Moulding shops cut gates with an air nipper carried on the robot's end-of-arm tooling. To cut flush, the blades must be drawn up against the moulding, but the robot cannot place them closely enough. These shops need a short-stroke pneumatic slide that holds the nipper, moves it in a straight line and stops where the setter chose. We make robot tooling and sell it through dealers, so it must fit the clamps, switches and tube that they stock, and be serviceable with ordinary tools. It is a middle-priced product.

If the air fails, the slide must move out to its extended end by itself. Some customers will also power both directions. The setter must be able to turn the nipper, and the slide, to any angle.

| Need | Target or limit |
|---|---|
| Volume | 500 a year |
| Stroke | 10 mm, adjustable shorter |
| Pull of the bare slide at 6 bar | 210 N |
| Speed | 300 mm/s |
| Nipper | 0.75 kg; round body 45 h9; blades 100 mm to one side of the slide's axis |
| Free play at the blades, along the stroke | 0.5 mm at most |
| Air lost | Extends in any attitude, with nipper |
| Supply | Filtered air, 3 to 8 bar; M5 ports; 1/4 inch tube |
| Surroundings | 5 to 60 °C |
| Mounting | 30 mm round tooling clamps, in line with the stroke or square to it; 50 mm to grip |
| Rear end | M27 x 1 male thread for existing accessories |
| Hold of the set angle | 20 N m, for a knock on the nipper |
| Position sensing | Optional 4 mm round magnetic switches |
| Length, extended, with nipper holder | 225 mm at most |
| Width of slide body | 75 mm at most |
| Mass without nipper | 900 g at most |
| Regreasing | No oftener than every million strokes |

**Design reasoning**

**1. What the loads ask for**

The moving mass is about 1 kg: the 0.75 kg nipper, its holder and the slide. Three cases size the design:
- the 210 N pull, with the return device working against it;
- the return without air, with the slide pointing up;
- a force at the blades, 100 mm off the axis, which tries to tilt the slide.

**2. A 25 mm bore**

With an 8 mm rod, a 25 mm piston has a ring face of 441 mm², so 6 bar gives 264 N. A 20 mm bore gives 158 N before friction and fails. A 32 mm bore has force to spare, but with 3.5 mm walls it needs a body 39 mm thick, and it cannot run on into a 30 mm shank. I take 25 mm.

**3. The return spring goes inside the mounting shank**

The spring must push the slide out, so it belongs behind the piston. Springs round the guide rods, between body and slider, have no room: that gap closes to 0.5 mm. The 30 mm shank is needed for the clamps anyway and is hollow, so the spring costs little length.

The spring is 20 mm outside, of 1.4 mm wire with 8 working coils, 72.5 mm free. At 0.76 N/mm it gives 32 N at 30.5 mm and 39.5 N at 20.5 mm.
- Pointing up: 10 N of weight and about 5 N of seal drag, against 32 N.
- Lying level: about 10 N of guide drag and 5 N of seal drag.

A spring 2 N stronger would take the pull below 210 N.

**4. Two guide rods, with the piston rod left free**

With one guide rod, the piston rod would have to stop the twist and would load its seal sideways. A separate rail beside the cylinder adds thickness and mass. Two 8 mm rods, 50 mm apart, do the guiding. They have 0.03 mm of play and the piston rod has 0.07 mm, so the guides touch first.

The rods run directly in hard-anodised, reamed bores. A bush with a 1 mm wall would break into the stop screw's notch, which is 0.9 mm away. The price is that worn bores mean a new housing.

The rods sit 2 mm to either side of the middle plane. On the plane, the upper bore would open into that notch.

**5. Stops that the setter can reach**

Retraction ends when an M4 hexagon striker in the slider meets an M4 x 20 stop screw, head to head. The notch opens to the side, so spanners reach the screw and its lock nut. At full stroke 16 mm of thread is in the housing, and at zero stroke 6 mm. It leaves the works set to 5.5 mm.

Extension ends on a 2 mm rubber washer, because the spring or air brings the whole mass there each cycle.

**6. Housing and cap split at the end of the neck**

The 30 mm shank is 67.5 mm long: 30.5 mm belongs to the housing and the rest to a screwed-in cap. The piston seal never runs behind the housing's rear face, so the clamp squeezes the bore behind it, not round it. The cap closes the spring chamber and carries the switch slots, the rear M5 port and the M27 x 1 end.

A stem on the piston takes a 5 x 4 mm magnet back under the slots. Air from the rear port passes round it.

**7. Two strap bands for the nipper**

A split block would hold a 45 mm body, but with more mass at the far end of the overhang. Instead, each band is a 1.4 mm ring whose 3.5 mm ears straddle the slider. One screw fixes the band. A second, ahead of the slider, can pinch the ring, because each ear is thinned to 1.2 mm between the two.

Both bands are the same piece, and both get a pinch screw: a lower band that only guided would let the nipper tilt if the upper one's grip yielded. The slider's holes allow band centres of 35 or 20.5 mm.

**8. A right-angle arm that clamps the shank**

A bracket bolted to the housing would fix the angle. A slit head round the neck allows any angle, and comes off when the customer clamps the shank directly. Its 30 mm tube stands square to the stroke.

Torque held: the M6 screw at 5 N m gives 4.2 kN. Levered about the top of the bore (37/15), that is 10.3 kN at the shank. 0.15 x 2 x 10.3 kN x 15 mm = 46 N m.

**9. Making the pieces at 500 a year**

Bar and tube need no dies at this volume. Only the bands, at 1,000 a year and with two thicknesses, bosses and lugs, justify a casting tool.

- Housing: 6061-T6 flat bar, turned from both ends, milled, hard anodised. The body is a 65 mm round with flats 32 mm apart.
- Sensor cap: 6061-T6, turned from both ends; slots drilled and milled, flats milled; hard anodised.
- Piston with rod: 42CrMo4, head and rod turned in one chucking to keep them concentric; blackened.
- Magnet stem: 6061-T6, turned; non-magnetic.
- Guide rods: hardened shaft, tapped in the soft core, ground with the seating end, thinly chromed.
- Slider: 6061-T6, milled from four sides, black anodised.
- Spring: coiled with closed ends, zinc plated and baked.
- Bands: 42CrMo4, investment cast, tempered; ring bored, holes drilled, zinc plated.
- Arm head: 6061-T6 flat bar, turned and milled.
- Arm tube: S235 drawn tube, turned, cross drilled, zinc plated.
- Bought: seals, rubber washer, magnet, screws, nuts, spring washers, and an M5 push-in elbow for 1/4 inch tube.

**10. Air**

A 3/2 valve feeds the elbow and the slide retracts; the rear port vents. With a 5/2 valve the rear port drives the slide out. A throttle at the valve sets the speed. Nothing inside is electric.

**11. Assembly and service**

1. Lay the greased rod O-ring in the housing.
2. Fit seal, rubber washer, stem and magnet to the piston; push it in from behind.
3. Screw in the stop screw with its lock nut.
4. Enter the guide rods; set the slider, with its striker, on the three rods.
5. Tighten the piston's screw against a spanner on the stem, which stands out of the open neck.
6. Push the slide in; tighten the guide rods' screws against a screwdriver from the rear. The rods' seats in the slider are loose, 8.2 mm for 7.94 mm, so the bores line the rods up first.
7. Fit the spring, then the cap with its O-ring; then the elbow. Test for leaks.
8. Snap on the bands and fit their nuts and screws. The nipper lines them up before the fixing screws are tightened.
9. Join tube and head, slide the arm on from behind and clamp it.

The rod screws, stem, striker and arm tube get thread locker. For regreasing, the cap unscrews by its 27 mm flats.

**12. Check against the brief**

| Target | Verdict |
|---|---|
| 500 a year | Met by the chosen processes |
| 10 mm, adjustable | Met, down to zero |
| 210 N pull | To be tested. With 5% friction, 264 N less the spring leaves 219 N, falling to 212 N |
| 300 mm/s | To be tested with the throttle |
| 0.75 kg nipper, 45 h9 | Fit met; grip to be tested, estimated at 2 x 90 = 180 N on the smallest body |
| Play at blades | To be tested. The guides give 2 x 0.03/26.5 x 100 = 0.23 mm extended, or 0.34 mm with the largest H7 bore. Unpinched, the lower band would be up to 0.16 mm loose on the nipper and could add 0.16 x 117.5/35 = 0.54 mm if the upper band's grip yielded, 0.88 mm in all. Its own pinch screw takes up the 0.16 mm, which leaves the guides' 0.34 mm |
| Extends without air | Met by calculation: 32 N against about 15 N, or 21 N pointing up with the nipper's mass 50 mm off the axis; seal drag after a long stand to be tested |
| 3 to 8 bar, M5, 1/4 inch tube | Met; at 3 bar about 86 N of pull remains |
| 5 to 60 °C | To be tested |
| 30 mm clamps, 50 mm grip | Met: about 56 mm in line, ahead of the spanner flats; about 65 mm of tube above the housing |
| M27 x 1 end | Met |
| 20 N m | Missed by calculation. The arm's clamp holds 46 N m, but the bands hold the nipper's own angle with only 180 N x 22.5 mm = 4 N m. The knock, 200 N at the blades, also bends the guide rods' screwed joints by 200 N x 46.5 mm = 9.3 N m, and they start to open at 7.4 N m. The nipper needs a firmer grip and the rods larger screwed joints, then to be tested |
| 4 mm switches | Fit met; switching to be tested |
| 225 mm long | Met: 200.5 mm |
| 75 mm wide | Met: 65 mm |
| 900 g | Met: about 780 g, estimated |
| Million strokes per greasing | To be tested |
| Middle price | Not costed; quotes are needed before release |

Trade-offs, and what stays open:
- The pull has little margin, and a nipper carried level takes up to 10 N of it in guide drag. If the test falls short, the spring needs more coils, for a flatter force.
- A force at the blades presses the guides hard. At 100 mm, friction leaves about 84 N of a 210 N pull, and the guide rods' screwed joints already start to open at about 74 N (2 x 3.7 N m / 100 mm). The stop screw, not the moulding, should end the stroke. This isn't settled until those joints are strengthened.
- The retracted stop is steel on steel, without a cushion, and sits 15.7 mm off the axis. Its impact must be worked out: above 7.4 N m / 15.7 mm = 470 N it opens the same joints, and a cushion is needed.
- The thinned ears of both bands work at an estimated 680 MPa of about 800 on the smallest nipper. A ring bored 0.03 mm larger uses up the rest, so its tolerance must be set, or the thin part lengthened.
- The rods have no wipers, so dust reaches the guide bores; the greasing test must include it, and wipers follow if the bores wear.

The gap that closes to 0.5 mm can pinch fingers, so the slide must work inside the robot's fence. Its instructions also demand that opening the gate shuts off and vents the air ahead of the slide's valve, so that the spring opens the gap and holds it open for the setter at the stop screw.

design.py (build123d, millimetres) builds the pieces and their assembly, and ends with product, the parts list, where each made piece names the folder of its shop programs. Its other words: bodies: what moves as one, the first standing still; joins: how the copies of a body hold; joints: a tree, each at 0 in the pose drawn; after: joints that move first; holds_by: the pair that keeps a setting, or hand, or load; stops: copies that meet at the end of a range; springs: their two ends; order: each copy with the way it comes from, and how far; show: about six seconds of the product at work; stands: false if it is held, hung or bolted down; mounted: what a wall, door or bench holds; comes_out: pulls right out; part_of: the larger machine; carries: the load of its use; yearly: how many are made in a year; spec: the ratings, loads, sizes and flows of such a product; turn: leaves its place by turning; drives: what moves each axis; tools: tool points with their payload.

FILE: design.py
from math import asin, atan2, cos, degrees, hypot, radians, sin, sqrt, tan

from build123d import *


STROKE = 10
EDGE, BREAK = 0.5, 0.3  # lead-in at bores and shaft ends; a broken edge
SEAL_EDGE = 0.2  # broken edge of a moving seal's groove
TAP_LEAD = 0.2  # countersink beyond a tapped hole's major diameter
DRILL_POINT = 118
COARSE = {4: 0.7, 5: 0.8, 6: 1}  # pitch of each metric thread
CLEAR = {4: 4.5, 5: 5.5, 6: 6.6}  # its clearance hole
FINE_THREAD, FINE_PITCH, FINE_EDGE = 27, 1, 1  # M27 x 1 on both ends of the cap and in the arm, and its chamfer
RELIEF_D, RELIEF_W = 25, 2  # its relief

# Housing: x = 0 is its rear face, the lettered flat looks to -y
BODY_D, BODY_T, BODY_L, BODY_EDGE = 65, 32, 38, 1
SHANK_D, SHANK_PLAY = 30, 0.04  # shank 30 h9, for 30 mm tooling clamps
NECK_L, NECK_ROOT = 30.5, 0.8
BORE_D = 25
BORE_END = 21.5  # front wall of the bore, just ahead of the side port
MOUTH_D, MOUTH_L = 27.2, 7  # seat of the cap's O-ring
MOUTH_LEAD_D, MOUTH_LEAD = 28.4, 1.8  # its lead-in of 18 degrees opens wider than the fitted ring
NECK_THREAD_END = 15.5  # from the neck's end
BORE_LEAD = 3  # cone that leads the piston seal into the bore
ROD_D = 8  # the three rods' bores, reamed H7
GUIDE_PLAY, ROD_PLAY = 0.03, 0.07  # running play of the coated pieces: the guide rods take the side load, and the piston's rod runs free of it
COAT_ROOM = 0.03  # the rods are so much thinner again: anodising takes 0.025 of it, and the guide rods' chrome 0.005
GUIDE_D, PISTON_ROD_D = ROD_D - GUIDE_PLAY - COAT_ROOM, ROD_D - ROD_PLAY - COAT_ROOM
ROD_GROOVE_X, ROD_GROOVE_W, ROD_GROOVE_D = 24, 2.4, 11.1  # squeezes the rod's O-ring by 11%, as for sliding in air
GUIDE_Y, GUIDE_Z = 2, 25
GUIDES = [(GUIDE_Y, GUIDE_Z), (-GUIDE_Y, -GUIDE_Z)]
PORT, PORT_X, PORT_Z = 5, 19, -12.5  # M5 air ports, ISO 16030
PORT_TAP, PORT_DRILL = 6, 12
STOP, STOP_Y, STOP_Z = 4, -4.5, 15  # M4
STOP_TAP, STOP_DRILL = 17.5, 19
NOTCH_L, NOTCH_R, NOTCH_Y, NOTCH_Z, NOTCH_NOSE = 9, 7, -3.4, -9.5, 1
NOTCH_X = BODY_L - NOTCH_L

# Sensor cap: x = 0 is the shoulder that seats on the neck
CAP_L, TAIL_L = 48, 11
FLATS_AF, FLATS_L = 27, 10
CAP_NOSE_L = 14
CAP_GROOVE_X, CAP_GROOVE_D, CAP_GROOVE_W = 2, 22.9, 3.6  # past the neck's lead-in; squeezes the cap's O-ring by 16%
CAP_GROOVE_END = CAP_GROOVE_X + CAP_GROOVE_W
SEAT_D, SEAT_L = 20.5, 6.5  # the spring's pocket
CAVITY_D, CAVITY_END = 13, -35  # room for the magnet
SLOT_ANGLE, SLOT_R, SLOT_D, SLOT_W, SLOT_L, SLOT_FLOOR = 30, 10, 4.2, 3, 45, 8.6  # C-slots for 4 mm round switches
SLOT_LIP = 14.6  # from the axis to the chamfer of the mouth
SLOT_ROUND_L = 40  # the slot's round is drilled from the end, and stops 5 short of the slot's length

# Piston with its rod: x = 0 is the face of its buffer, which stops on the front wall
PISTON_D, PISTON_L = 24.8, 14  # only its seal touches the bore
NOSE_D, NOSE_L = 16, 5  # leaves the side port open
BUFFER_BORE, BUFFER_T = 7.5, 2  # rubber washer on the nose, stretched over the rod
PISTON_GROOVE_X, PISTON_GROOVE_W, PISTON_GROOVE_D = -7.5, 4, 19
SPIGOT_D, SPIGOT_L, SPIGOT_EDGE = 16.4, 4, 1  # centres the spring
ROD_LEAD = 1.5  # cone that leads the rod through its seal
ROD_SCREW, ROD_SCREW_L, ROD_TAP, ROD_DRILL = 4, 12, 8, 10  # M4 in all three rods

# Magnet stem: x = 0 is its shoulder on the piston
STEM_THREAD, STEM_THREAD_L, STEM_RELIEF_D, STEM_RELIEF_W, STEM_TAP, STEM_DRILL = 6, 9, 4.4, 2, 10.5, 12  # M6
STEM_D, STEM_L = 10, 56
STEM_AF, STEM_FLATS_L = 8, 12  # these flats stand out of the open neck, and hold the piston while its screw is turned
MAGNET_D, MAGNET_L, GLUE_GAP = 5, 4, 0.1  # 8 mT in the slots, and 1.6 mT at most from 5.5 mm away: a 2.8 mT switch closes once

# Spring: 0.76 N/mm, 32 N extended and 39.5 N retracted
SPRING_D, SPRING_WIRE, SPRING_COILS, SPRING_FREE = 20, 1.4, 8, 72.5
SPRING_X = -NECK_L + CAP_NOSE_L - SEAT_L
SPRING_L = BORE_END - PISTON_L - SPRING_X

# Seals
CAP_RING, ROD_RING = (21.89, 2.62), (7.65, 1.78)  # O-rings: bore and cord
SEAL_W, SEAL_FOOT, SEAL_WAIST, SEAL_LIP = 3.5, 1, 1.2, 0.5  # piston seal 25 x 19 x 3.5, with a thin lip to each side
SEAL_SQUEEZE = 0.25  # the lips bend by this, and lie lightly on the bore until the air presses one of them on

# Slider: x = 0 is its rear face
SLIDER_X = 48.5  # from the housing's rear face, extended
SLIDER_L, SLIDER_T, SLIDER_W = 18, 15, 65
SLIDER_FRONT_W, SLIDER_SLOPE, SLIDER_CORNER = 43.5, 35, 3
HOLE_X, HOLE_D, HOLE_INNER, HOLE_OUTER = 10.5, 5.1, 20.5, 35
HOLES_Z = [side * span / 2 for span in (HOLE_INNER, HOLE_OUTER) for side in (1, -1)]
SPOT_D, SPOT_DEPTH = 13.5, 0.5
ROD_SEAT = 3  # depth of the rods in the slider
GUIDE_SEAT_D = 8.2  # the piston rod locates the slider; the guide rods float until their bores have lined them up
SINK_D, SINK_X = 7.5, 7.5  # counterbores of the rod screws, and their floor
STRIKER_L, STRIKER_TAP, STRIKER_DRILL = 6, 7.1, 9.5
WASHER_D, WASHER_BORE, WASHER_T = 7, 4.1, 1.2  # DIN 7980, under the rod screws
RODS = [(0, 0), *GUIDES]
SEATS = [(ROD_D, RODS[:1]), (GUIDE_SEAT_D, GUIDES)]
PISTON_ROD_L = SLIDER_X + ROD_SEAT - BORE_END

# Guide rod
GUIDE_L = 41  # its end stays inside the housing when retracted
GUIDE_SLOT_L, GUIDE_SLOT_W, GUIDE_SLOT_DEPTH = 6, 1.5, 2.5  # for a 5.5 mm screwdriver from the housing's rear; it stays inside the running face

# Stop screw
STOP_L = 20  # 6 mm stay in the housing when it is set to no stroke
STOP_OUT = 4.5  # unscrewed so far from the full stroke
HEX_AF, HEX_HEAD, HEX_NUT = 7, 2.8, 3.2
STOP_X = SLIDER_X - 2 * HEX_HEAD - STROKE + STOP_OUT

# Band for a 45 mm air nipper: x = 0 is its fixing screw. Both bands have a pinch screw and grip, so that the nipper can't tilt in a loose ring
NIPPER_D, RING_PLAY = 45, 0.12  # the nipper's body, 45 h9, slides in; the zinc leaves 0.1 of this play
RING_T, RING_X, BAND_W = 1.5, 39, 20
EAR_T, EAR_END, EAR_CORNER, EAR_ROOT_OUT, EAR_ROOT_IN = 3.5, -8, 4, 3, 5
EAR_GAP = 0.5  # the ears stand clear of the slider, so that its front edge doesn't prop the flexures
BOSS_D, BOSS_RAMP, BOSS_FRONT = 13, 2, 4  # a boss inside each ear springs into the slider's seat and bears there; it ends behind the flexure
FLEXURE_X, FLEXURE_W, FLEXURE_T, FLEXURE_R = 6, 3.5, 1.2, 1
PINCH_X, BAND_SCREW, BAND_SCREW_L = 12, 5, 30  # M5
BAND_NUT_AF, BAND_NUT_T = 8, 4.7
RIB_W, RIB_T = 6.5, 0.5  # across the far ear, under each nut
LUG_T, LUG_GAP = 2, 8.3  # two lugs on each rib keep its nut from turning
RING_D = NIPPER_D + RING_PLAY
BOSS_Y = SLIDER_T / 2 - SPOT_DEPTH
EAR_IN = SLIDER_T / 2 + EAR_GAP
EAR_OUT = EAR_IN + EAR_T

# Mounting arm: its origin is the middle of the clamp's bore, z runs up the tube
ARM_GAP = 0.5  # to the housing
HEAD_T, HEAD_W, HEAD_BOTTOM, HEAD_TOP = 30, 40, -29, 18
HEAD_CORNER, HEAD_FOOT, HEAD_CONE_D, SLIT_W = 1.5, 3, 29, 2
CLAMP_Z, CLAMP_SCREW, CLAMP_SCREW_L = -22, 6, 35  # M6
TUBE_D, TUBE_BORE, TUBE_L, TUBE_EDGE = 30, 26, 80, 0.8  # for 30 mm tooling clamps
TUBE_THREAD_L = 16  # the tube screws onto a spigot of the head
ARM_SPIGOT_L = 14
TOMMY_D, TOMMY_ANGLE = 8, 22  # cross hole by which the tube is tightened

# Push-in elbow, M5 to 1/4 inch tube: z = 0 is the port's face, the tube enters along x
ELBOW_ANGLE, ELBOW_HIGH, ELBOW_AIR_D, ELBOW_TUBE_D = 24, 22, 2.5, 6.35
NIPPLE_THREAD_L, NIPPLE_AF, NIPPLE_FOOT, NIPPLE_HEX_TOP, NIPPLE_D, NIPPLE_TOP = 3.5, 12, 2.5, 6.8, 8, 14
GASKET_T = 0.8  # captive sealing washer under the nipple
SLEEVE_D, SLEEVE_TOP, KNEE_D, KNEE_R = 11.8, 15.5, 10.4, 4
SOCKET_D, SOCKET_FROM, SOCKET_TO, SOCKET_BORE, SOCKET_FLOOR = 13, 6, 16, 10, 10
COLLAR_D, COLLAR_L = 12, 1
RELEASE_D, RELEASE_STEM_D, RELEASE_FROM, RELEASE_TO = 11.8, 8, 18, 19.5
KNEE_AIR_D, RELEASE_CATCH, BARB = 3.6, 13, 0.4

AXIS_Z = BODY_D / 2
ARM_X = -ARM_GAP - HEAD_T / 2
BAND_X = SLIDER_X + HOLE_X


def core(thread):
    """Tap drill of a coarse thread."""
    return thread - COARSE[thread]


def point(d):
    """Height of a drill's point."""
    return d / 2 / tan(radians(DRILL_POINT / 2))


def section(points, plane=Plane.XY):
    """A closed outline as a sketch."""
    with BuildSketch(plane) as sketch:
        Polygon(*points, align=None)
    return sketch.sketch


def tapped_hole(at, into, thread, tap, drill):
    """Half section of a blind tapped hole with its lead-in, and the axis that it turns about."""
    r, c = thread / 2, core(thread) / 2
    plane = Plane(at, x_dir=into, z_dir=Plane(at, z_dir=into).x_dir)
    return section([(0, 0), (0, r + TAP_LEAD), (TAP_LEAD, r), (tap, r), (tap, c), (drill, c), (drill + point(2 * c), 0)], plane), Axis(at, into)


def across(x):
    """The plane square to the slide at x; its coordinates are y and z."""
    return Plane.YZ.offset(x)


def notch_slope():
    """Angle from y of the notch's long wall, which touches the round about the stop screw."""
    run, rise = STOP_Y + BODY_T / 2, STOP_Z - NOTCH_Z
    return degrees(atan2(rise, run) - asin(NOTCH_R / hypot(run, rise)))


def notch_outline(beyond=5):
    """The notch for the stop screw, carried past the housing's outline."""
    slope = radians(notch_slope())
    start = (-BODY_T / 2 - beyond, NOTCH_Z - beyond * tan(slope))
    touch = (STOP_Y + NOTCH_R * sin(slope), STOP_Z - NOTCH_R * cos(slope))
    nose = (NOTCH_Y, STOP_Z + sqrt(NOTCH_R**2 - (NOTCH_Y - STOP_Y) ** 2))
    top = BODY_D / 2 + beyond
    with BuildSketch() as sketch:
        with BuildLine():
            Polyline(nose, (NOTCH_Y, top), (start[0], top), start, touch)
            ThreePointArc(touch, (STOP_Y + NOTCH_R, STOP_Z), nose)
        make_face()
        fillet(sketch.vertices().sort_by_distance(nose)[0], NOTCH_NOSE)
    return sketch.sketch


def make_housing():
    neck, body, rod, end = (SHANK_D - SHANK_PLAY) / 2, BODY_D / 2, ROD_D / 2, -NECK_L
    thread_end = end + NECK_THREAD_END
    relief_end, groove_end = thread_end + RELIEF_W, ROD_GROOVE_X + ROD_GROOVE_W
    with BuildPart() as housing:
        with BuildSketch() as half:
            Polygon(
                (end, MOUTH_LEAD_D / 2), (end, neck - BREAK), (end + BREAK, neck), (0, neck), (0, body - BODY_EDGE), (BODY_EDGE, body),
                (BODY_L - BODY_EDGE, body), (BODY_L, body - BODY_EDGE), (BODY_L, rod + EDGE), (BODY_L - EDGE, rod),
                (groove_end + SEAL_EDGE, rod), (groove_end, rod + SEAL_EDGE), (groove_end, ROD_GROOVE_D / 2),
                (ROD_GROOVE_X, ROD_GROOVE_D / 2), (ROD_GROOVE_X, rod + SEAL_EDGE), (ROD_GROOVE_X - SEAL_EDGE, rod),
                (BORE_END + EDGE, rod), (BORE_END, rod + EDGE), (BORE_END, BORE_D / 2), (relief_end + BORE_LEAD, BORE_D / 2), (relief_end, (FINE_THREAD - FINE_PITCH) / 2),
                (relief_end, MOUTH_D / 2), (thread_end, MOUTH_D / 2), (thread_end, FINE_THREAD / 2), (end + MOUTH_L, FINE_THREAD / 2),
                (end + MOUTH_L, MOUTH_D / 2), (end + MOUTH_LEAD, MOUTH_D / 2), align=None)
            fillet(half.vertices().sort_by_distance((0, neck))[0], NECK_ROOT)
        revolve(axis=Axis.X)
        Box(4 * BODY_L, BODY_T, 2 * BODY_D, mode=Mode.INTERSECT)
        extrude(across(NOTCH_X) * notch_outline(), NOTCH_L, mode=Mode.SUBTRACT)
        with Locations(across(BODY_L)), Locations(*GUIDES):
            CounterSinkHole(rod, rod + EDGE, counter_sink_angle=90)
        revolve(*tapped_hole((NOTCH_X, STOP_Y, STOP_Z), (-1, 0, 0), STOP, STOP_TAP, STOP_DRILL), mode=Mode.SUBTRACT)
        revolve(*tapped_hole((PORT_X, -BODY_T / 2, PORT_Z), (0, 1, 0), PORT, PORT_TAP, PORT_DRILL), mode=Mode.SUBTRACT)
    return housing.part


def make_cap():
    shank, thread, relief, shoulder = (SHANK_D - SHANK_PLAY) / 2, FINE_THREAD / 2, RELIEF_D / 2, TAIL_L - CAP_L
    seat = CAP_NOSE_L - SEAT_L
    with BuildPart() as cap:
        revolve(section([
            (-CAP_L, 0), (-CAP_L, thread - FINE_EDGE), (-CAP_L + FINE_EDGE, thread), (shoulder - RELIEF_W - FINE_EDGE, thread),
            (shoulder - RELIEF_W, relief), (shoulder, relief), (shoulder, shank - BREAK), (shoulder + BREAK, shank), (-BREAK, shank), (0, shank - BREAK),
            (0, thread), (CAP_GROOVE_X, thread), (CAP_GROOVE_X, CAP_GROOVE_D / 2), (CAP_GROOVE_END, CAP_GROOVE_D / 2), (CAP_GROOVE_END, thread),
            (CAP_NOSE_L - FINE_EDGE, thread), (CAP_NOSE_L, thread - FINE_EDGE),
            (CAP_NOSE_L, SEAT_D / 2 + EDGE), (CAP_NOSE_L - EDGE, SEAT_D / 2), (seat, SEAT_D / 2), (seat, CAVITY_D / 2 + EDGE), (seat - EDGE, CAVITY_D / 2),
            (CAVITY_END, CAVITY_D / 2), (CAVITY_END - point(CAVITY_D), 0)]), Axis.X)
        revolve(*tapped_hole((-CAP_L, 0, 0), (1, 0, 0), PORT, PORT_TAP, CAP_L + CAVITY_END), mode=Mode.SUBTRACT)
        with BuildSketch(across(shoulder)):  # spanner flats
            with GridLocations(1, FLATS_AF + SHANK_D, 1, 2):
                Rectangle(SHANK_D, SHANK_D)
        extrude(amount=FLATS_L, mode=Mode.SUBTRACT)
        for angle in (SLOT_ANGLE, -SLOT_ANGLE):  # sensor slots
            outward = Vector(0, cos(radians(angle)), sin(radians(angle)))
            for height, taper in ((SLOT_FLOOR, 0), (SLOT_LIP, -45)):  # the mouth, and its broken edge
                with BuildSketch(Plane(outward * height, x_dir=(1, 0, 0), z_dir=outward)):
                    with Locations((-CAP_L, 0)):
                        SlotOverall(2 * SLOT_L, SLOT_W)
                extrude(amount=SHANK_D / 2 - height, taper=taper, mode=Mode.SUBTRACT)
            start = outward * SLOT_R + Vector(-CAP_L, 0, 0)
            drilled = [(0, 0), (0, SLOT_D / 2), (SLOT_ROUND_L - point(SLOT_D), SLOT_D / 2), (SLOT_ROUND_L, 0)]
            revolve(section(drilled, Plane(start, x_dir=(1, 0, 0), z_dir=outward)), Axis(start, (1, 0, 0)), mode=Mode.SUBTRACT)
    return cap.part


def make_piston():
    rod, head, groove, back = PISTON_ROD_D / 2, PISTON_D / 2, PISTON_GROOVE_D / 2, -PISTON_L - SPIGOT_L
    groove_end = PISTON_GROOVE_X - PISTON_GROOVE_W
    with BuildPart() as piston:
        revolve(section([
            (PISTON_ROD_L, 0), (PISTON_ROD_L, rod - EDGE), (PISTON_ROD_L - ROD_LEAD, rod), (-BUFFER_T, rod), (-BUFFER_T, NOSE_D / 2 - BREAK),
            (-BUFFER_T - BREAK, NOSE_D / 2), (-NOSE_L, NOSE_D / 2), (-NOSE_L, head - EDGE), (-NOSE_L - EDGE, head),
            (PISTON_GROOVE_X + SEAL_EDGE, head), (PISTON_GROOVE_X, head - SEAL_EDGE), (PISTON_GROOVE_X, groove),
            (groove_end, groove), (groove_end, head - SEAL_EDGE), (groove_end - SEAL_EDGE, head), (-PISTON_L + EDGE, head), (-PISTON_L, head - EDGE),
            (-PISTON_L, SPIGOT_D / 2), (back + SPIGOT_EDGE, SPIGOT_D / 2), (back, SPIGOT_D / 2 - SPIGOT_EDGE), (back, 0)]), Axis.X)
        revolve(*tapped_hole((PISTON_ROD_L, 0, 0), (-1, 0, 0), ROD_SCREW, ROD_TAP, ROD_DRILL), mode=Mode.SUBTRACT)
        revolve(*tapped_hole((back, 0, 0), (1, 0, 0), STEM_THREAD, STEM_TAP, STEM_DRILL), mode=Mode.SUBTRACT)
    return piston.part


def make_magnet_stem():
    stem, thread, pocket = STEM_D / 2, STEM_THREAD / 2, (MAGNET_D + GLUE_GAP) / 2
    with BuildPart() as magnet_stem:
        revolve(section([
            (STEM_THREAD_L, 0), (STEM_THREAD_L, thread - EDGE), (STEM_THREAD_L - EDGE, thread), (STEM_RELIEF_W, thread), (STEM_RELIEF_W, STEM_RELIEF_D / 2),
            (0, STEM_RELIEF_D / 2), (0, stem - BREAK), (-BREAK, stem), (-STEM_L + BREAK, stem), (-STEM_L, stem - BREAK),
            (-STEM_L, pocket + BREAK), (-STEM_L + BREAK, pocket), (-STEM_L + MAGNET_L, pocket), (-STEM_L + MAGNET_L, 0)]), Axis.X)
        with BuildSketch(across(-STEM_L)):  # spanner flats
            with GridLocations(1, STEM_AF + STEM_D, 1, 2):
                Rectangle(STEM_D, STEM_D)
        extrude(amount=STEM_FLATS_L, mode=Mode.SUBTRACT)
    return magnet_stem.part


def make_spring():
    # The room that its coils fill
    with BuildPart() as spring:
        with BuildSketch():
            Circle(SPRING_D / 2)
            Circle(SPRING_D / 2 - SPRING_WIRE, mode=Mode.SUBTRACT)
        extrude(amount=SPRING_L)
    return spring.part


def make_guide_rod():
    """x = 0 is the end that is screwed to the slider."""
    with BuildPart() as guide_rod:
        with BuildSketch(across(0)):
            Circle(GUIDE_D / 2)
        extrude(amount=-GUIDE_L)
        chamfer(guide_rod.edges().filter_by(GeomType.CIRCLE), EDGE)
        revolve(*tapped_hole((0, 0, 0), (-1, 0, 0), ROD_SCREW, ROD_TAP, ROD_DRILL), mode=Mode.SUBTRACT)
        with BuildSketch(across(-GUIDE_L)):  # holds the rod while its screw is turned
            SlotOverall(GUIDE_SLOT_L, GUIDE_SLOT_W)
        extrude(amount=GUIDE_SLOT_DEPTH, mode=Mode.SUBTRACT)
    return guide_rod.part


def slider_outline():
    """The slider as seen on its broad face, in x and z."""
    side = SLIDER_L - (SLIDER_W - SLIDER_FRONT_W) / 2 * tan(radians(SLIDER_SLOPE))
    half = [(0, SLIDER_W / 2), (side, SLIDER_W / 2), (SLIDER_L, SLIDER_FRONT_W / 2)]
    return half + [(x, -z) for x, z in reversed(half)]


def make_slider():
    with BuildPart() as slider:
        extrude(section(slider_outline(), Plane.XZ), SLIDER_T / 2, both=True)
        with BuildSketch(across(0)) as end:
            Rectangle(SLIDER_T, SLIDER_W)
            chamfer(end.vertices(), SLIDER_CORNER)
        extrude(amount=SLIDER_L, mode=Mode.INTERSECT)
        faces = [Plane((HOLE_X, side * SLIDER_T / 2, z), z_dir=(0, side, 0)) for side in (1, -1) for z in HOLES_Z]
        with Locations(*faces):  # seats round the bands' holes, on both faces
            Hole(SPOT_D / 2, SPOT_DEPTH)
        with Locations(*faces[:len(HOLES_Z)]):
            Hole(HOLE_D / 2)
        chamfer([e for e in slider.edges().filter_by(GeomType.CIRCLE) if abs(e.radius - HOLE_D / 2) < 1e-6], BREAK)
        with Locations(across(SLIDER_L)), Locations(*RODS):
            CounterBoreHole(CLEAR[ROD_SCREW] / 2, SINK_D / 2, SLIDER_L - SINK_X)
        for d, places in SEATS:
            with Locations(*[Plane((0, y, z), z_dir=(-1, 0, 0)) for y, z in places]):
                CounterSinkHole(d / 2, d / 2 + BREAK, ROD_SEAT, 90)
        revolve(*tapped_hole((0, STOP_Y, STOP_Z), (1, 0, 0), STOP, STRIKER_TAP, STRIKER_DRILL), mode=Mode.SUBTRACT)
    return slider.part


def make_band_blank():
    """The band without its holes."""
    edge, rib = BAND_W / 2, EAR_OUT + RIB_T
    with BuildPart() as blank:
        with BuildSketch() as outside:
            with Locations((RING_X, 0)):
                Circle(NIPPER_D / 2 + RING_T)
            with Locations((EAR_END, 0)):
                Rectangle(RING_X - EAR_END, 2 * EAR_OUT, align=(Align.MIN, Align.CENTER))
            fillet([v for v in outside.vertices() if v.X > 0 and abs(abs(v.Y) - EAR_OUT) < 1e-6], EAR_ROOT_OUT)
        extrude(amount=edge, both=True)
        with BuildSketch() as inside:
            with Locations((RING_X, 0)):
                Circle(RING_D / 2)
            with Locations((EAR_END, 0)):
                Rectangle(RING_X - EAR_END, 2 * EAR_IN, align=(Align.MIN, Align.CENTER))
            fillet([v for v in inside.vertices() if v.X > 0 and abs(abs(v.Y) - EAR_IN) < 1e-6], EAR_ROOT_IN)
            with Locations((FLEXURE_X, EAR_OUT), (FLEXURE_X, -EAR_OUT)):  # flexures, so that the ring can be pinched while the ears stay tight
                RectangleRounded(FLEXURE_W, 2 * (EAR_T - FLEXURE_T), FLEXURE_R)
        extrude(amount=edge, both=True, mode=Mode.SUBTRACT)
        with Locations(*[Plane((RING_X, 0, side * edge), z_dir=(0, 0, side)) for side in (1, -1)]):  # lead-ins for the nipper
            CounterSinkHole(RING_D / 2, RING_D / 2 + EDGE, counter_sink_angle=90)
        with Locations(Plane.XZ):  # the bosses: a round between the ears, less the slider's room
            Cylinder(BOSS_D / 2, 2 * EAR_IN)
        half = [(-BOSS_D / 2, EAR_IN), (BOSS_RAMP - BOSS_D / 2, BOSS_Y), (BOSS_FRONT, BOSS_Y), (BOSS_FRONT, EAR_IN), (PINCH_X, EAR_IN)]
        extrude(section([*half, *[(x, -y) for x, y in reversed(half)]]), edge, both=True, mode=Mode.SUBTRACT)
        with BuildSketch(*[across(x - RIB_W / 2) for x in (0, PINCH_X)]):  # ribs, with the nuts' lugs
            half = [(EAR_OUT, edge), (rib, edge), (rib + LUG_T, edge - LUG_T), (rib + LUG_T, LUG_GAP / 2), (rib, LUG_GAP / 2)]
            Polygon(*[(y, -z) for y, z in half], *reversed(half), align=None)
        extrude(amount=RIB_W)
        with BuildSketch(Plane.XZ):
            with Locations((EAR_END, 0)):
                RectangleRounded(2 * (RING_X + RING_D), BAND_W, EAR_CORNER, align=(Align.MIN, Align.CENTER))
        extrude(amount=RING_D, both=True, mode=Mode.INTERSECT)
    return blank.part


def make_band():
    with BuildPart() as band:
        add(make_band_blank())
        with Locations(Plane.XZ), Locations((0, 0), (PINCH_X, 0)):
            Hole(CLEAR[BAND_SCREW] / 2)
    return band.part


def make_arm_head():
    thread, top, reach = FINE_THREAD / 2, HEAD_TOP + ARM_SPIGOT_L, HEAD_W
    with BuildPart() as head:
        with BuildSketch(Plane.XY.offset(HEAD_BOTTOM)) as bar:
            Rectangle(HEAD_T, HEAD_W)
            chamfer(bar.vertices(), HEAD_CORNER)
        extrude(amount=top - HEAD_BOTTOM)
        with BuildSketch(Plane.XZ.offset(-reach / 2)) as foot:
            with Locations((0, HEAD_BOTTOM)):
                Rectangle(HEAD_T, top - HEAD_BOTTOM, align=(Align.CENTER, Align.MIN))
            chamfer(foot.vertices().group_by(Axis.Y)[0], HEAD_FOOT)
        extrude(amount=reach, mode=Mode.INTERSECT)
        revolve(section([
            (0, HEAD_BOTTOM), (reach, HEAD_BOTTOM), (reach, HEAD_TOP - reach + HEAD_CONE_D / 2), (HEAD_CONE_D / 2, HEAD_TOP), (RELIEF_D / 2, HEAD_TOP),
            (RELIEF_D / 2, HEAD_TOP + RELIEF_W), (thread, HEAD_TOP + RELIEF_W), (thread, top - FINE_EDGE), (thread - FINE_EDGE, top), (0, top)],
            Plane.XZ), Axis.Z, mode=Mode.INTERSECT)
        with Locations(*[Plane((side * HEAD_T / 2, 0, 0), z_dir=(side, 0, 0)) for side in (1, -1)]):
            CounterSinkHole(SHANK_D / 2, SHANK_D / 2 + BREAK, counter_sink_angle=90)
        Box(HEAD_T, SLIT_W, -HEAD_BOTTOM, align=(Align.CENTER, Align.CENTER, Align.MAX), mode=Mode.SUBTRACT)
        for side, d in ((-1, CLEAR[CLAMP_SCREW]), (1, CLAMP_SCREW)):  # the far jaw is tapped
            with Locations(Plane((0, side * HEAD_W / 2, CLAMP_Z), z_dir=(0, side, 0))):
                Hole(d / 2, HEAD_W / 2)
    return head.part


def make_arm_tube():
    """z = 0 is the end that seats on the head."""
    outer, bore, thread = TUBE_D / 2, TUBE_BORE / 2, FINE_THREAD / 2
    with BuildPart() as tube:
        revolve(section([
            (thread, TAP_LEAD), (thread + TAP_LEAD, 0), (outer - BREAK, 0), (outer, BREAK), (outer, TUBE_L - TUBE_EDGE), (outer - TUBE_EDGE, TUBE_L), (bore + BREAK, TUBE_L), (bore, TUBE_L - BREAK),
            (bore, TUBE_THREAD_L), (thread, TUBE_THREAD_L)], Plane.XZ), Axis.Z)
        with Locations(Plane.XZ.shift_origin((0, 0, TUBE_L / 2))):
            Hole(TOMMY_D / 2)
    return tube.part


def make_socket_screw(d, length):
    """ISO 4762."""
    head, key = {4: (7, 3), 5: (8.5, 4), 6: (10, 5)}[d]
    with BuildPart() as screw:
        Cylinder(head / 2, d, align=(Align.CENTER, Align.CENTER, Align.MIN))
        chamfer(screw.edges().sort_by(Axis.Z)[-1], d / 10)
        Cylinder(d / 2, length, align=(Align.CENTER, Align.CENTER, Align.MAX))
        chamfer(screw.edges().sort_by(Axis.Z)[0], d / 10)
        with BuildSketch(Plane.XY.offset(d)):
            RegularPolygon(key / 2, 6, major_radius=False)
        extrude(amount=-0.55 * d, mode=Mode.SUBTRACT)
    return screw.part


def make_hexagon(flats, height):
    """A hexagon on z = 0, its corners turned off at 30 degrees."""
    corner = flats / sqrt(3) + 0.05
    drop = (corner - flats / 2) * tan(radians(30))
    with BuildPart() as hexagon:
        with BuildSketch():
            RegularPolygon(flats / 2, 6, major_radius=False)
        extrude(amount=height)
        turned = [(0, 0), (flats / 2 - 0.05, 0), (corner, drop), (corner, height - drop), (flats / 2 - 0.05, height), (0, height)]
        revolve(section(turned, Plane.XZ), Axis.Z, mode=Mode.INTERSECT)
    return hexagon.part


def make_hexagon_screw(length):
    """ISO 4017, M4."""
    with BuildPart() as screw:
        add(make_hexagon(HEX_AF, HEX_HEAD))
        Cylinder(STOP / 2, length, align=(Align.CENTER, Align.CENTER, Align.MAX))
        chamfer(screw.edges().sort_by(Axis.Z)[0], STOP / 10)
    return screw.part


def make_nut(d, flats, height):
    """ISO 4032."""
    with BuildPart() as nut:
        add(make_hexagon(flats, height))
        Hole(d / 2)
    return nut.part


def make_spring_washer():
    # Pressed flat, and without its split
    with BuildPart() as washer:
        with BuildSketch():
            Circle(WASHER_D / 2)
            Circle(WASHER_BORE / 2, mode=Mode.SUBTRACT)
        extrude(amount=WASHER_T)
    return washer.part


def make_o_ring(bore, cord):
    with BuildPart() as ring:
        Torus((bore + cord) / 2, cord / 2)
    return ring.part


def make_buffer():
    """Drawn free: the rod stretches its bore."""
    with BuildPart() as buffer:
        with BuildSketch():
            Circle(NOSE_D / 2)
            Circle(BUFFER_BORE / 2, mode=Mode.SUBTRACT)
        extrude(amount=BUFFER_T)
    return buffer.part


def make_piston_seal():
    """A double-acting lip ring, drawn free: the bore bends its lips in."""
    foot, crown, side, waist = PISTON_GROOVE_D / 2, BORE_D / 2 + SEAL_SQUEEZE, SEAL_W / 2, SEAL_WAIST / 2
    valley = crown - 2 * SEAL_LIP
    half = [(foot, side), (foot + SEAL_FOOT, side), (foot + SEAL_FOOT, waist), (valley - SEAL_LIP / 2, waist), (crown - SEAL_LIP, side), (crown, side - SEAL_LIP / 2)]
    with BuildPart() as seal:
        revolve(section([*half, (valley, 0), *[(r, -z) for r, z in reversed(half)]], Plane.XZ), Axis.Z)
    return seal.part


def make_magnet():
    with BuildPart() as magnet:
        Cylinder(MAGNET_D / 2, MAGNET_L, align=(Align.CENTER, Align.CENTER, Align.MIN))
        chamfer(magnet.edges().filter_by(GeomType.CIRCLE), 0.2)
    return magnet.part


def nipple_stem():
    """Radius and height along the stem on which the elbow swivels; its bead keeps the body on."""
    stem = NIPPLE_D / 2
    return [(stem, NIPPLE_HEX_TOP), (stem, NIPPLE_TOP - 3), (stem + BARB, NIPPLE_TOP - 3), (stem, NIPPLE_TOP - 1), (stem, NIPPLE_TOP)]


def collar_seat():
    """Length and radius along the collar's seat in the elbow, with its barb."""
    seat = SOCKET_BORE / 2
    return [(SOCKET_FLOOR, seat), (SOCKET_FLOOR + 1, seat), (SOCKET_FLOOR + 3, seat + BARB), (SOCKET_FLOOR + 3, seat), (SOCKET_TO, seat)]


def make_elbow_nipple():
    shank = PORT / 2
    with BuildPart() as nipple:
        revolve(section([
            (0, -NIPPLE_THREAD_L), (shank - EDGE, -NIPPLE_THREAD_L), (shank, EDGE - NIPPLE_THREAD_L), (shank, GASKET_T), (NIPPLE_D / 2, GASKET_T), *nipple_stem(), (0, NIPPLE_TOP)],
            Plane.XZ), Axis.Z)
        with Locations(Location((0, 0, NIPPLE_FOOT), (0, 0, ELBOW_ANGLE))):
            add(make_hexagon(NIPPLE_AF, NIPPLE_HEX_TOP - NIPPLE_FOOT))
        Hole(ELBOW_AIR_D / 2)
    return nipple.part


def make_port_gasket():
    with BuildPart() as gasket:
        with BuildSketch():
            Circle(NIPPLE_D / 2)
            Circle(PORT / 2, mode=Mode.SUBTRACT)
        extrude(amount=GASKET_T)
    return gasket.part


def make_elbow_body():
    knee, tube, air, top = KNEE_D / 2, ELBOW_TUBE_D / 2, KNEE_AIR_D / 2, ELBOW_HIGH + KNEE_D / 2
    outlet, outlet_axis = Plane.XY.offset(ELBOW_HIGH), Axis((0, 0, ELBOW_HIGH), (1, 0, 0))
    with BuildPart() as body:
        revolve(section([(0, NIPPLE_HEX_TOP), (SLEEVE_D / 2, NIPPLE_HEX_TOP), (SLEEVE_D / 2, SLEEVE_TOP - 1), (knee, SLEEVE_TOP), (knee, top), (0, top)], Plane.XZ), Axis.Z)
        fillet(body.edges().filter_by(GeomType.CIRCLE).sort_by(Axis.Z)[-1], KNEE_R)
        revolve(section([
            (0, 0), (0, knee - 0.1), (SOCKET_FROM, knee - 0.1), (SOCKET_FROM + 1.5, SOCKET_D / 2), (SOCKET_TO - 3, SOCKET_D / 2), (SOCKET_TO, COLLAR_D / 2), (SOCKET_TO, 0)],
            outlet), outlet_axis)
        revolve(section([(0, NIPPLE_HEX_TOP), *nipple_stem(), (air + 0.2, NIPPLE_TOP), (air + 0.2, top - 3), (0, top - 3)], Plane.XZ), Axis.Z, mode=Mode.SUBTRACT)
        revolve(section([(0, 0), (0, air), (3, air), (3, tube), (SOCKET_FLOOR, tube), *collar_seat(), (SOCKET_TO, 0)], outlet), outlet_axis, mode=Mode.SUBTRACT)
    return body.part


def make_elbow_collar():
    """The guide ring in the elbow's socket; x = 0 is the elbow's upright axis."""
    stem, end = RELEASE_STEM_D / 2, SOCKET_TO + COLLAR_L
    with BuildPart() as collar:
        revolve(section([
            *collar_seat(), (SOCKET_TO, COLLAR_D / 2), (end, COLLAR_D / 2), (end, stem), (RELEASE_CATCH, stem), (RELEASE_CATCH, stem + BARB), (SOCKET_FLOOR, stem + BARB)]), Axis.X)
    return collar.part


def make_elbow_release():
    tube, stem = ELBOW_TUBE_D / 2, RELEASE_STEM_D / 2
    with BuildPart() as release:
        revolve(section([
            (SOCKET_FLOOR + 1, tube), (SOCKET_FLOOR + 1, stem), (RELEASE_CATCH, stem + BARB), (RELEASE_CATCH, stem), (RELEASE_FROM, stem), (RELEASE_FROM, RELEASE_D / 2),
            (RELEASE_TO - EDGE, RELEASE_D / 2), (RELEASE_TO, RELEASE_D / 2 - EDGE), (RELEASE_TO, tube + EDGE), (RELEASE_TO - EDGE, tube)]), Axis.X)
    return release.part


def on_axis(x, y=0, z=0):
    """A place given from the slide's axis."""
    return Location((x, y, AXIS_Z + z))


def spot(x, y=0, z=0):
    return [x, y, AXIS_Z + z]

FORWARD, BACKWARD, TO_VIEWER, FROM_VIEWER = Rot(0, 90, 0), Rot(0, -90, 0), Rot(90, 0, 0), Rot(-90, 0, 0)  # where a standard part's z points
ELBOW = on_axis(PORT_X, -BODY_T / 2, PORT_Z) * TO_VIEWER * Rot(0, 0, 180 - ELBOW_ANGLE)
OUTLET = ELBOW * Pos(0, 0, ELBOW_HIGH)
STEM_X = BORE_END - PISTON_L - SPIGOT_L
BAND_SCREWS = [(BAND_X + x, side * HOLE_OUTER / 2) for x in (0, PINCH_X) for side in (1, -1)]

if __name__ == "__main__":
    guide_rod, band, washer = make_guide_rod(), make_band(), make_spring_washer()
    rod_screw, band_screw = make_socket_screw(ROD_SCREW, ROD_SCREW_L), make_socket_screw(BAND_SCREW, BAND_SCREW_L)
    band_nut = make_nut(BAND_SCREW, BAND_NUT_AF, BAND_NUT_T)
    assembly = Compound(children=[
        on_axis(ARM_X) * make_arm_head(),  # Arm head-1
        on_axis(ARM_X, 0, HEAD_TOP) * Rot(0, 0, TOMMY_ANGLE) * make_arm_tube(),  # Arm tube-1
        on_axis(ARM_X, -HEAD_W / 2, CLAMP_Z) * TO_VIEWER * make_socket_screw(CLAMP_SCREW, CLAMP_SCREW_L),  # Clamp screw-1
        on_axis(0) * make_housing(),  # Housing-1
        on_axis(-NECK_L) * make_cap(),  # Sensor cap-1
        on_axis(-NECK_L + CAP_GROOVE_X + CAP_GROOVE_W / 2) * FORWARD * make_o_ring(*CAP_RING),  # Cap O-ring-1
        on_axis(ROD_GROOVE_X + ROD_GROOVE_W / 2) * FORWARD * make_o_ring(*ROD_RING),  # Rod O-ring-1
        on_axis(SPRING_X) * FORWARD * make_spring(),  # Spring-1
        on_axis(STOP_X, STOP_Y, STOP_Z) * FORWARD * make_hexagon_screw(STOP_L),  # Stop screw-1
        on_axis(NOTCH_X, STOP_Y, STOP_Z) * FORWARD * make_nut(STOP, HEX_AF, HEX_NUT),  # Lock nut-1
        ELBOW * make_port_gasket(),  # Port gasket-1
        ELBOW * make_elbow_nipple(),  # Elbow nipple-1
        ELBOW * make_elbow_body(),  # Elbow body-1
        OUTLET * make_elbow_collar(),  # Elbow collar-1
        OUTLET * make_elbow_release(),  # Elbow release ring-1
        on_axis(BORE_END) * make_piston(),  # Piston-1
        on_axis(BORE_END) * BACKWARD * make_buffer(),  # Buffer-1
        on_axis(BORE_END + PISTON_GROOVE_X - PISTON_GROOVE_W / 2) * FORWARD * make_piston_seal(),  # Piston seal-1
        on_axis(STEM_X) * make_magnet_stem(),  # Magnet stem-1
        on_axis(STEM_X - STEM_L) * FORWARD * make_magnet(),  # Magnet-1
        on_axis(SLIDER_X) * make_slider(),  # Slider-1
        *[on_axis(SLIDER_X + ROD_SEAT, y, z) * guide_rod for y, z in GUIDES],  # Guide rod
        *[on_axis(SLIDER_X + SINK_X, y, z) * FORWARD * washer for y, z in RODS],  # Spring washer
        *[on_axis(SLIDER_X + SINK_X + WASHER_T, y, z) * FORWARD * rod_screw for y, z in RODS],  # Rod screw
        on_axis(SLIDER_X, STOP_Y, STOP_Z) * BACKWARD * make_hexagon_screw(STRIKER_L),  # Striker-1
        *[on_axis(BAND_X, 0, side * HOLE_OUTER / 2) * band for side in (1, -1)],  # Band
        *[on_axis(x, -EAR_OUT, z) * TO_VIEWER * band_screw for x, z in BAND_SCREWS],  # Band screw
        *[on_axis(x, EAR_OUT + RIB_T, z) * FROM_VIEWER * band_nut for x, z in BAND_SCREWS],  # Band nut
    ])


def thread(male, d, pitch, start, end):
    return {"male": male, "d": d, "pitch": pitch, "from": list(start), "to": list(end)}


def turns(mm):
    """Degrees of the stop screw for so much travel."""
    return round(mm / COARSE[STOP] * 360, 1)


def put(*copies, way, travel):
    return {"put": list(copies), "from": way, "travel": travel}


def rod_screw_steps(n):
    """A rod screw goes in with its washer on it."""
    return [{"group": f"rod screw {n}", "steps": [{"put": [f"Rod screw-{n}"]}, put(f"Spring washer-{n}", way=REAR, travel=15)]},
            put(f"@rod screw {n}", way=FRONT, travel=25)]


FRONT, REAR, NEAR, FAR, ABOVE = [1, 0, 0], [-1, 0, 0], [0, -1, 0], [0, 1, 0], [0, 0, 1]
ELBOW_UNIT = "push-in elbow M5 for 1/4 inch tube, 10 bar (Festo QS series)"
ELBOW_PARTS = ["Elbow nipple-1", "Elbow body-1", "Elbow collar-1", "Elbow release ring-1"]
NIPPER = spot(BAND_X + RING_X)
NIPPER_KG = 0.75

product = {
    "name": "Pneumatic nipper slide with bands and mounting arm",
    "yearly": 500,
    "pieces": {
        "Housing": {"folder": "housing", "material": "aluminium 6061-T6", "finish": "#26282a anodised", "threads": [
            thread(False, FINE_THREAD, FINE_PITCH, (MOUTH_L - NECK_L, 0, 0), (NECK_THREAD_END - NECK_L, 0, 0)),
            thread(False, STOP, COARSE[STOP], (NOTCH_X, STOP_Y, STOP_Z), (NOTCH_X - STOP_TAP, STOP_Y, STOP_Z)),
            thread(False, PORT, COARSE[PORT], (PORT_X, -BODY_T / 2, PORT_Z), (PORT_X, PORT_TAP - BODY_T / 2, PORT_Z))]},
        "Sensor cap": {"folder": "sensor_cap", "material": "aluminium 6061-T6", "finish": "#4f483a anodised", "threads": [
            thread(True, FINE_THREAD, FINE_PITCH, (CAP_NOSE_L, 0, 0), (CAP_GROOVE_END, 0, 0)),
            thread(True, FINE_THREAD, FINE_PITCH, (-CAP_L, 0, 0), (TAIL_L - CAP_L - RELIEF_W, 0, 0)),
            thread(False, PORT, COARSE[PORT], (-CAP_L, 0, 0), (PORT_TAP - CAP_L, 0, 0))]},
        "Piston": {"folder": "piston", "material": "alloy steel 42CrMo4", "finish": "blackened steel", "threads": [
            thread(False, STEM_THREAD, COARSE[STEM_THREAD], (-PISTON_L - SPIGOT_L, 0, 0), (STEM_TAP - PISTON_L - SPIGOT_L, 0, 0))]},
        "Magnet stem": {"folder": "magnet_stem", "material": "aluminium 6061-T6", "finish": "aluminium", "threads": [
            thread(True, STEM_THREAD, COARSE[STEM_THREAD], (STEM_THREAD_L, 0, 0), (STEM_RELIEF_W, 0, 0))]},
        "Spring": {"folder": "spring", "material": "spring steel", "finish": "zinc steel"},
        "Guide rod": {"folder": "guide_rod", "material": "hardened shaft steel", "finish": "chrome"},
        "Slider": {"folder": "slider", "material": "aluminium 6061-T6", "finish": "#1c1d21 anodised"},
        "Band": {"folder": "band", "material": "alloy steel 42CrMo4", "finish": "zinc steel"},
        "Arm head": {"folder": "arm_head", "material": "aluminium 6061-T6", "finish": "aluminium", "threads": [
            thread(True, FINE_THREAD, FINE_PITCH, (0, 0, HEAD_TOP + ARM_SPIGOT_L), (0, 0, HEAD_TOP + RELIEF_W))]},
        "Arm tube": {"folder": "arm_tube", "material": "mild steel S235", "finish": "zinc steel", "threads": [
            thread(False, FINE_THREAD, FINE_PITCH, (0, 0, 0), (0, 0, TUBE_THREAD_L))]},
        # The socket screws are of class 8.8
        "Clamp screw": {"bought": f"ISO4762 M{CLAMP_SCREW}x{CLAMP_SCREW_L}", "finish": "zinc steel"},
        "Band screw": {"bought": f"ISO4762 M{BAND_SCREW}x{BAND_SCREW_L}", "finish": "zinc steel"},
        "Band nut": {"bought": f"ISO4032 M{BAND_SCREW}", "finish": "zinc steel"},
        "Rod screw": {"bought": f"ISO4762 M{ROD_SCREW}x{ROD_SCREW_L}", "finish": "zinc steel"},
        "Spring washer": {"bought": "spring lock washer DIN 7980 M4", "material": "spring steel", "finish": "zinc steel", "grams": 0.2},
        "Stop screw": {"bought": f"ISO4017 M{STOP}x{STOP_L}", "finish": "stainless steel"},
        "Striker": {"bought": f"ISO4017 M{STOP}x{STRIKER_L}", "finish": "stainless steel"},
        "Lock nut": {"bought": f"ISO4032 M{STOP}", "finish": "stainless steel"},
        "Cap O-ring": {"bought": "ORING {}x{}".format(*CAP_RING), "material": "rubber NBR"},
        "Piston seal": {"bought": f"double-acting pneumatic piston lip seal {BORE_D} x {PISTON_GROOVE_D} x {SEAL_W}", "material": "rubber NBR", "finish": "black rubber", "grams": 0.8},
        "Rod O-ring": {"bought": "ORING {}x{}".format(*ROD_RING), "material": "rubber NBR"},
        "Buffer": {"bought": f"rubber washer {BUFFER_BORE} x {NOSE_D} x {BUFFER_T}, 90 Shore A", "material": "rubber NBR", "finish": "black rubber", "grams": 0.4},
        "Magnet": {"bought": f"MAGNET {MAGNET_D}x{MAGNET_L}"},
        "Port gasket": {"bought": "sealing washer for M5 ports, 5 x 8 x 0.8", "material": "PA6", "finish": "black plastic", "grams": 0.03},
        # One bought elbow; its grip ring and its seals are left out
        "Elbow nipple": {"bought": ELBOW_UNIT, "material": "brass", "finish": "nickel", "grams": 7, "threads": [
            thread(True, PORT, COARSE[PORT], (0, 0, 0), (0, 0, -NIPPLE_THREAD_L))]},
        "Elbow body": {"bought": ELBOW_UNIT, "material": "PBT-GF30", "finish": "#12151f plastic", "grams": 2.5},
        "Elbow collar": {"bought": ELBOW_UNIT, "material": "brass", "finish": "nickel", "grams": 1.5},
        "Elbow release ring": {"bought": ELBOW_UNIT, "material": "acetal (POM)", "finish": "#cfcdc4 plastic", "grams": 0.4},
    },
    # Clamp screw and lock nut are slackened before the shank or the stop screw is set, and the bands swivel on their fixing screws
    # until these are tight; each is kept with the body that it is tightened on
    "bodies": {
        "arm": ["Arm tube-1", "Arm head-1", "Clamp screw-1"],
        "cylinder": ["Housing-1", "Sensor cap-1", "Cap O-ring-1", "Rod O-ring-1", "Spring-1", "Lock nut-1", "Port gasket-1", ELBOW_PARTS[0]],
        "elbow": ELBOW_PARTS[1:],
        "slider": ["Piston-1", "Piston seal-1", "Buffer-1", "Magnet stem-1", "Magnet-1", "Slider-1", "Guide rod-1", "Guide rod-2", "Striker-1", "Band-1", "Band-2",
                   *[f"{name}-{n}" for name in ("Spring washer", "Rod screw", "Band screw", "Band nut") for n in (1, 2, 3)], "Band screw-4", "Band nut-4"],
        "stop": ["Stop screw-1"],
    },
    "joins": [["Magnet-1", "Magnet stem-1", "glue"],
              ["Magnet stem-1", "Piston-1", "glue"], ["Striker-1", "Slider-1", "glue"], ["Arm tube-1", "Arm head-1", "glue"],
              ["Rod screw-1", "Piston-1", "glue"], ["Rod screw-2", "Guide rod-1", "glue"], ["Rod screw-3", "Guide rod-2", "glue"],
              # Each band's ring springs open while its bosses ride over the slider into their seats
              ["Band-1", "Slider-1", "snap"], ["Band-2", "Slider-1", "snap"]],
    "joints": [
        # The clamp grips a full round over the first 27 mm of this slide. The elbow is swung aside so that it passes the arm's tube
        {"name": "shank", "type": "turn-slide", "on": "arm", "moves": "cylinder", "at": spot(ARM_X), "axis": FRONT, "comes_out": True,
         "range": {"turn": [-180, 180], "slide": [0, NECK_L + CAP_L - TAIL_L]}, "holds_by": ["Arm head-1", "Housing-1"], "after": {"elbow swivel": 90}},
        # The elbow swivels under the drag of its own seal
        {"name": "elbow swivel", "type": "hinge", "on": "cylinder", "moves": "elbow", "at": list(ELBOW.position), "axis": NEAR, "holds_by": ELBOW_PARTS[:2]},
        {"name": "stop screw", "type": "screw", "on": "cylinder", "moves": "stop", "at": spot(STOP_X, STOP_Y, STOP_Z), "axis": FRONT, "pitch": COARSE[STOP],
         "range": [turns(-STOP_OUT), turns(STROKE - STOP_OUT)], "holds_by": ["Lock nut-1", "Stop screw-1"]},
        # The whole stroke needs the stop screw run in; as it is set, the striker meets it after 5.5 mm
        {"name": "slide", "type": "slide", "on": "cylinder", "moves": "slider", "at": spot(BODY_L), "axis": FRONT, "range": [-STROKE, 0],
         "after": {"stop screw": turns(-STOP_OUT)}},
    ],
    "stops": [{"joint": "slide", "at": 0, "between": ["Buffer-1", "Housing-1"]}, {"joint": "slide", "at": -STROKE, "between": ["Striker-1", "Stop screw-1"]}],
    "springs": [{"copy": "Spring-1", "from": ["cylinder", spot(SPRING_X)], "to": ["slider", spot(SPRING_X + SPRING_L)]}],
    # Supply: air at 3 to 8 bar from a 3/2 valve on the tooling, by 1/4 inch tube to the elbow; the rear port vents, or is fed by a 5/2 valve for double action.
    # The speed is set by a throttle at that valve. There is nothing electric; a stop dumps the air, and the spring extends the slide.
    # It works inside the robot's fence: the gap between slider and housing closes to 0.5 mm and has no guard.
    # Opening the fence's gate must shut off and vent the air ahead of the valve, so that the spring holds the gap open for the setter.
    # Rated is the pull at 6 bar and peak the pull at 8 bar, as the stroke starts; the spring takes 8 N more by its end
    "drives": [{"joint": "slide", "by": ["Housing-1", "Piston-1"], "rated": 210, "peak": 290, "speed": 300}],
    "tools": [{"on": "Band-1", "at": NIPPER, "payload_kg": NIPPER_KG}],
    # The cylinder's bore, all seals, the three rods and their bores, and the cap's thread get lithium grease for pneumatics (NLGI 2), anew every million strokes.
    # Torques in N m: lock nut and pinch screws 1.2, stem and striker 2, rod screws 2.4, bands' fixing screws 4, clamp screw 5, cap 20, tube 40.
    # The rod screws are tightened before the spring and the cap go in: first the piston's, against an 8 mm spanner on the magnet stem; then, with the slide
    # pushed in, the guide rods', against a screwdriver in their slots. The nipper lines the bands up before their fixing screws are tightened
    "order": [
        {"put": ["Housing-1"]},
        put("Rod O-ring-1", way=FRONT, travel=20),
        {"group": "piston", "steps": [
            {"put": ["Piston-1"]}, put("Piston seal-1", way=FRONT, travel=45), put("Buffer-1", way=FRONT, travel=35),
            put("Magnet stem-1", way=REAR, travel=12), put("Magnet-1", way=REAR, travel=8)]},
        put("@piston", way=REAR, travel=90),
        {"group": "stop", "steps": [{"put": ["Stop screw-1"]}, put("Lock nut-1", way=REAR, travel=15)]},
        put("@stop", way=FRONT, travel=35),
        put("Guide rod-1", "Guide rod-2", way=FRONT, travel=45),
        {"group": "slider", "steps": [{"put": ["Slider-1"]}, put("Striker-1", way=REAR, travel=10)]},
        put("@slider", way=FRONT, travel=10),
        *rod_screw_steps(1), *rod_screw_steps(2), *rod_screw_steps(3),
        put("Spring-1", way=REAR, travel=65),
        {"group": "cap", "steps": [{"put": ["Sensor cap-1"]}, put("Cap O-ring-1", way=FRONT, travel=15)]},
        put("@cap", way=REAR, travel=40),
        {"group": "elbow", "steps": [{"put": ELBOW_PARTS}, put("Port gasket-1", way=FAR, travel=6)]},
        put("@elbow", way=NEAR, travel=10),
        put("Band-1", "Band-2", way=FRONT, travel=20),
        put("Band nut-1", "Band nut-2", "Band nut-3", "Band nut-4", way=FAR, travel=10),
        put("Band screw-1", "Band screw-2", "Band screw-3", "Band screw-4", way=NEAR, travel=35),
        {"group": "arm", "steps": [{"put": ["Arm head-1"]}, put("Arm tube-1", way=ABOVE, travel=20)]},
        put("@arm", way=REAR, travel=85),
        put("Clamp screw-1", way=NEAR, travel=40),
    ],
    "show": [
        {"move": {"slide": STOP_OUT - STROKE}, "seconds": 0.4}, {"move": {"slide": 0}, "seconds": 0.4},
        {"move": {"stop screw": turns(-STOP_OUT)}, "seconds": 1.2},
        {"move": {"slide": -STROKE}, "seconds": 0.5}, {"move": {"slide": 0}, "seconds": 0.5},
        {"move": {"shank.turn": -40}, "seconds": 1},
        {"move": {"slide": -STROKE}, "seconds": 0.5}, {"move": {"slide": 0}, "seconds": 0.5},
        {"move": {"shank.turn": 0}, "seconds": 1},
    ],
    "carries": [{"on": ["Band-1", "Band-2"], "newtons": round(NIPPER_KG * 9.81, 1)}],
    "stands": False,
    "mounted": ["Arm tube-1"],
    "part_of": "robot end-of-arm tooling",
    "spec": {
        "grams": 780,
        "mates": [["Sensor cap-1", "M27x1"], ["Sensor cap-1", "M5"], ["Housing-1", "M5"]],
        "work": [{"drive": "slide", "by": "fluid", "out": "slide", "travel": STROKE, "newtons": 210, "rated": 264}],  # rated: 6 bar on the piston's ring face
        "loads": [{"in": "Housing-1", "bar": 8}, {"in": "Sensor cap-1", "bar": 8}, {"joint": "slide", "newtons": 420}],  # 8 bar at the rear port, and the spring
        "flows": [
            {"of": "air", "bar": 8, "in": list((OUTLET * Pos(RELEASE_FROM, 0, 0)).position), "out": spot(BORE_END - NOSE_L / 2, 0, (NOSE_D + BORE_D) / 4), "bore": 1.5},
            {"of": "air", "bar": 8, "in": spot(2 - NECK_L - CAP_L), "out": spot(0, 0, (SPRING_D + BORE_D) / 4), "bore": 1.5}],
    },
}
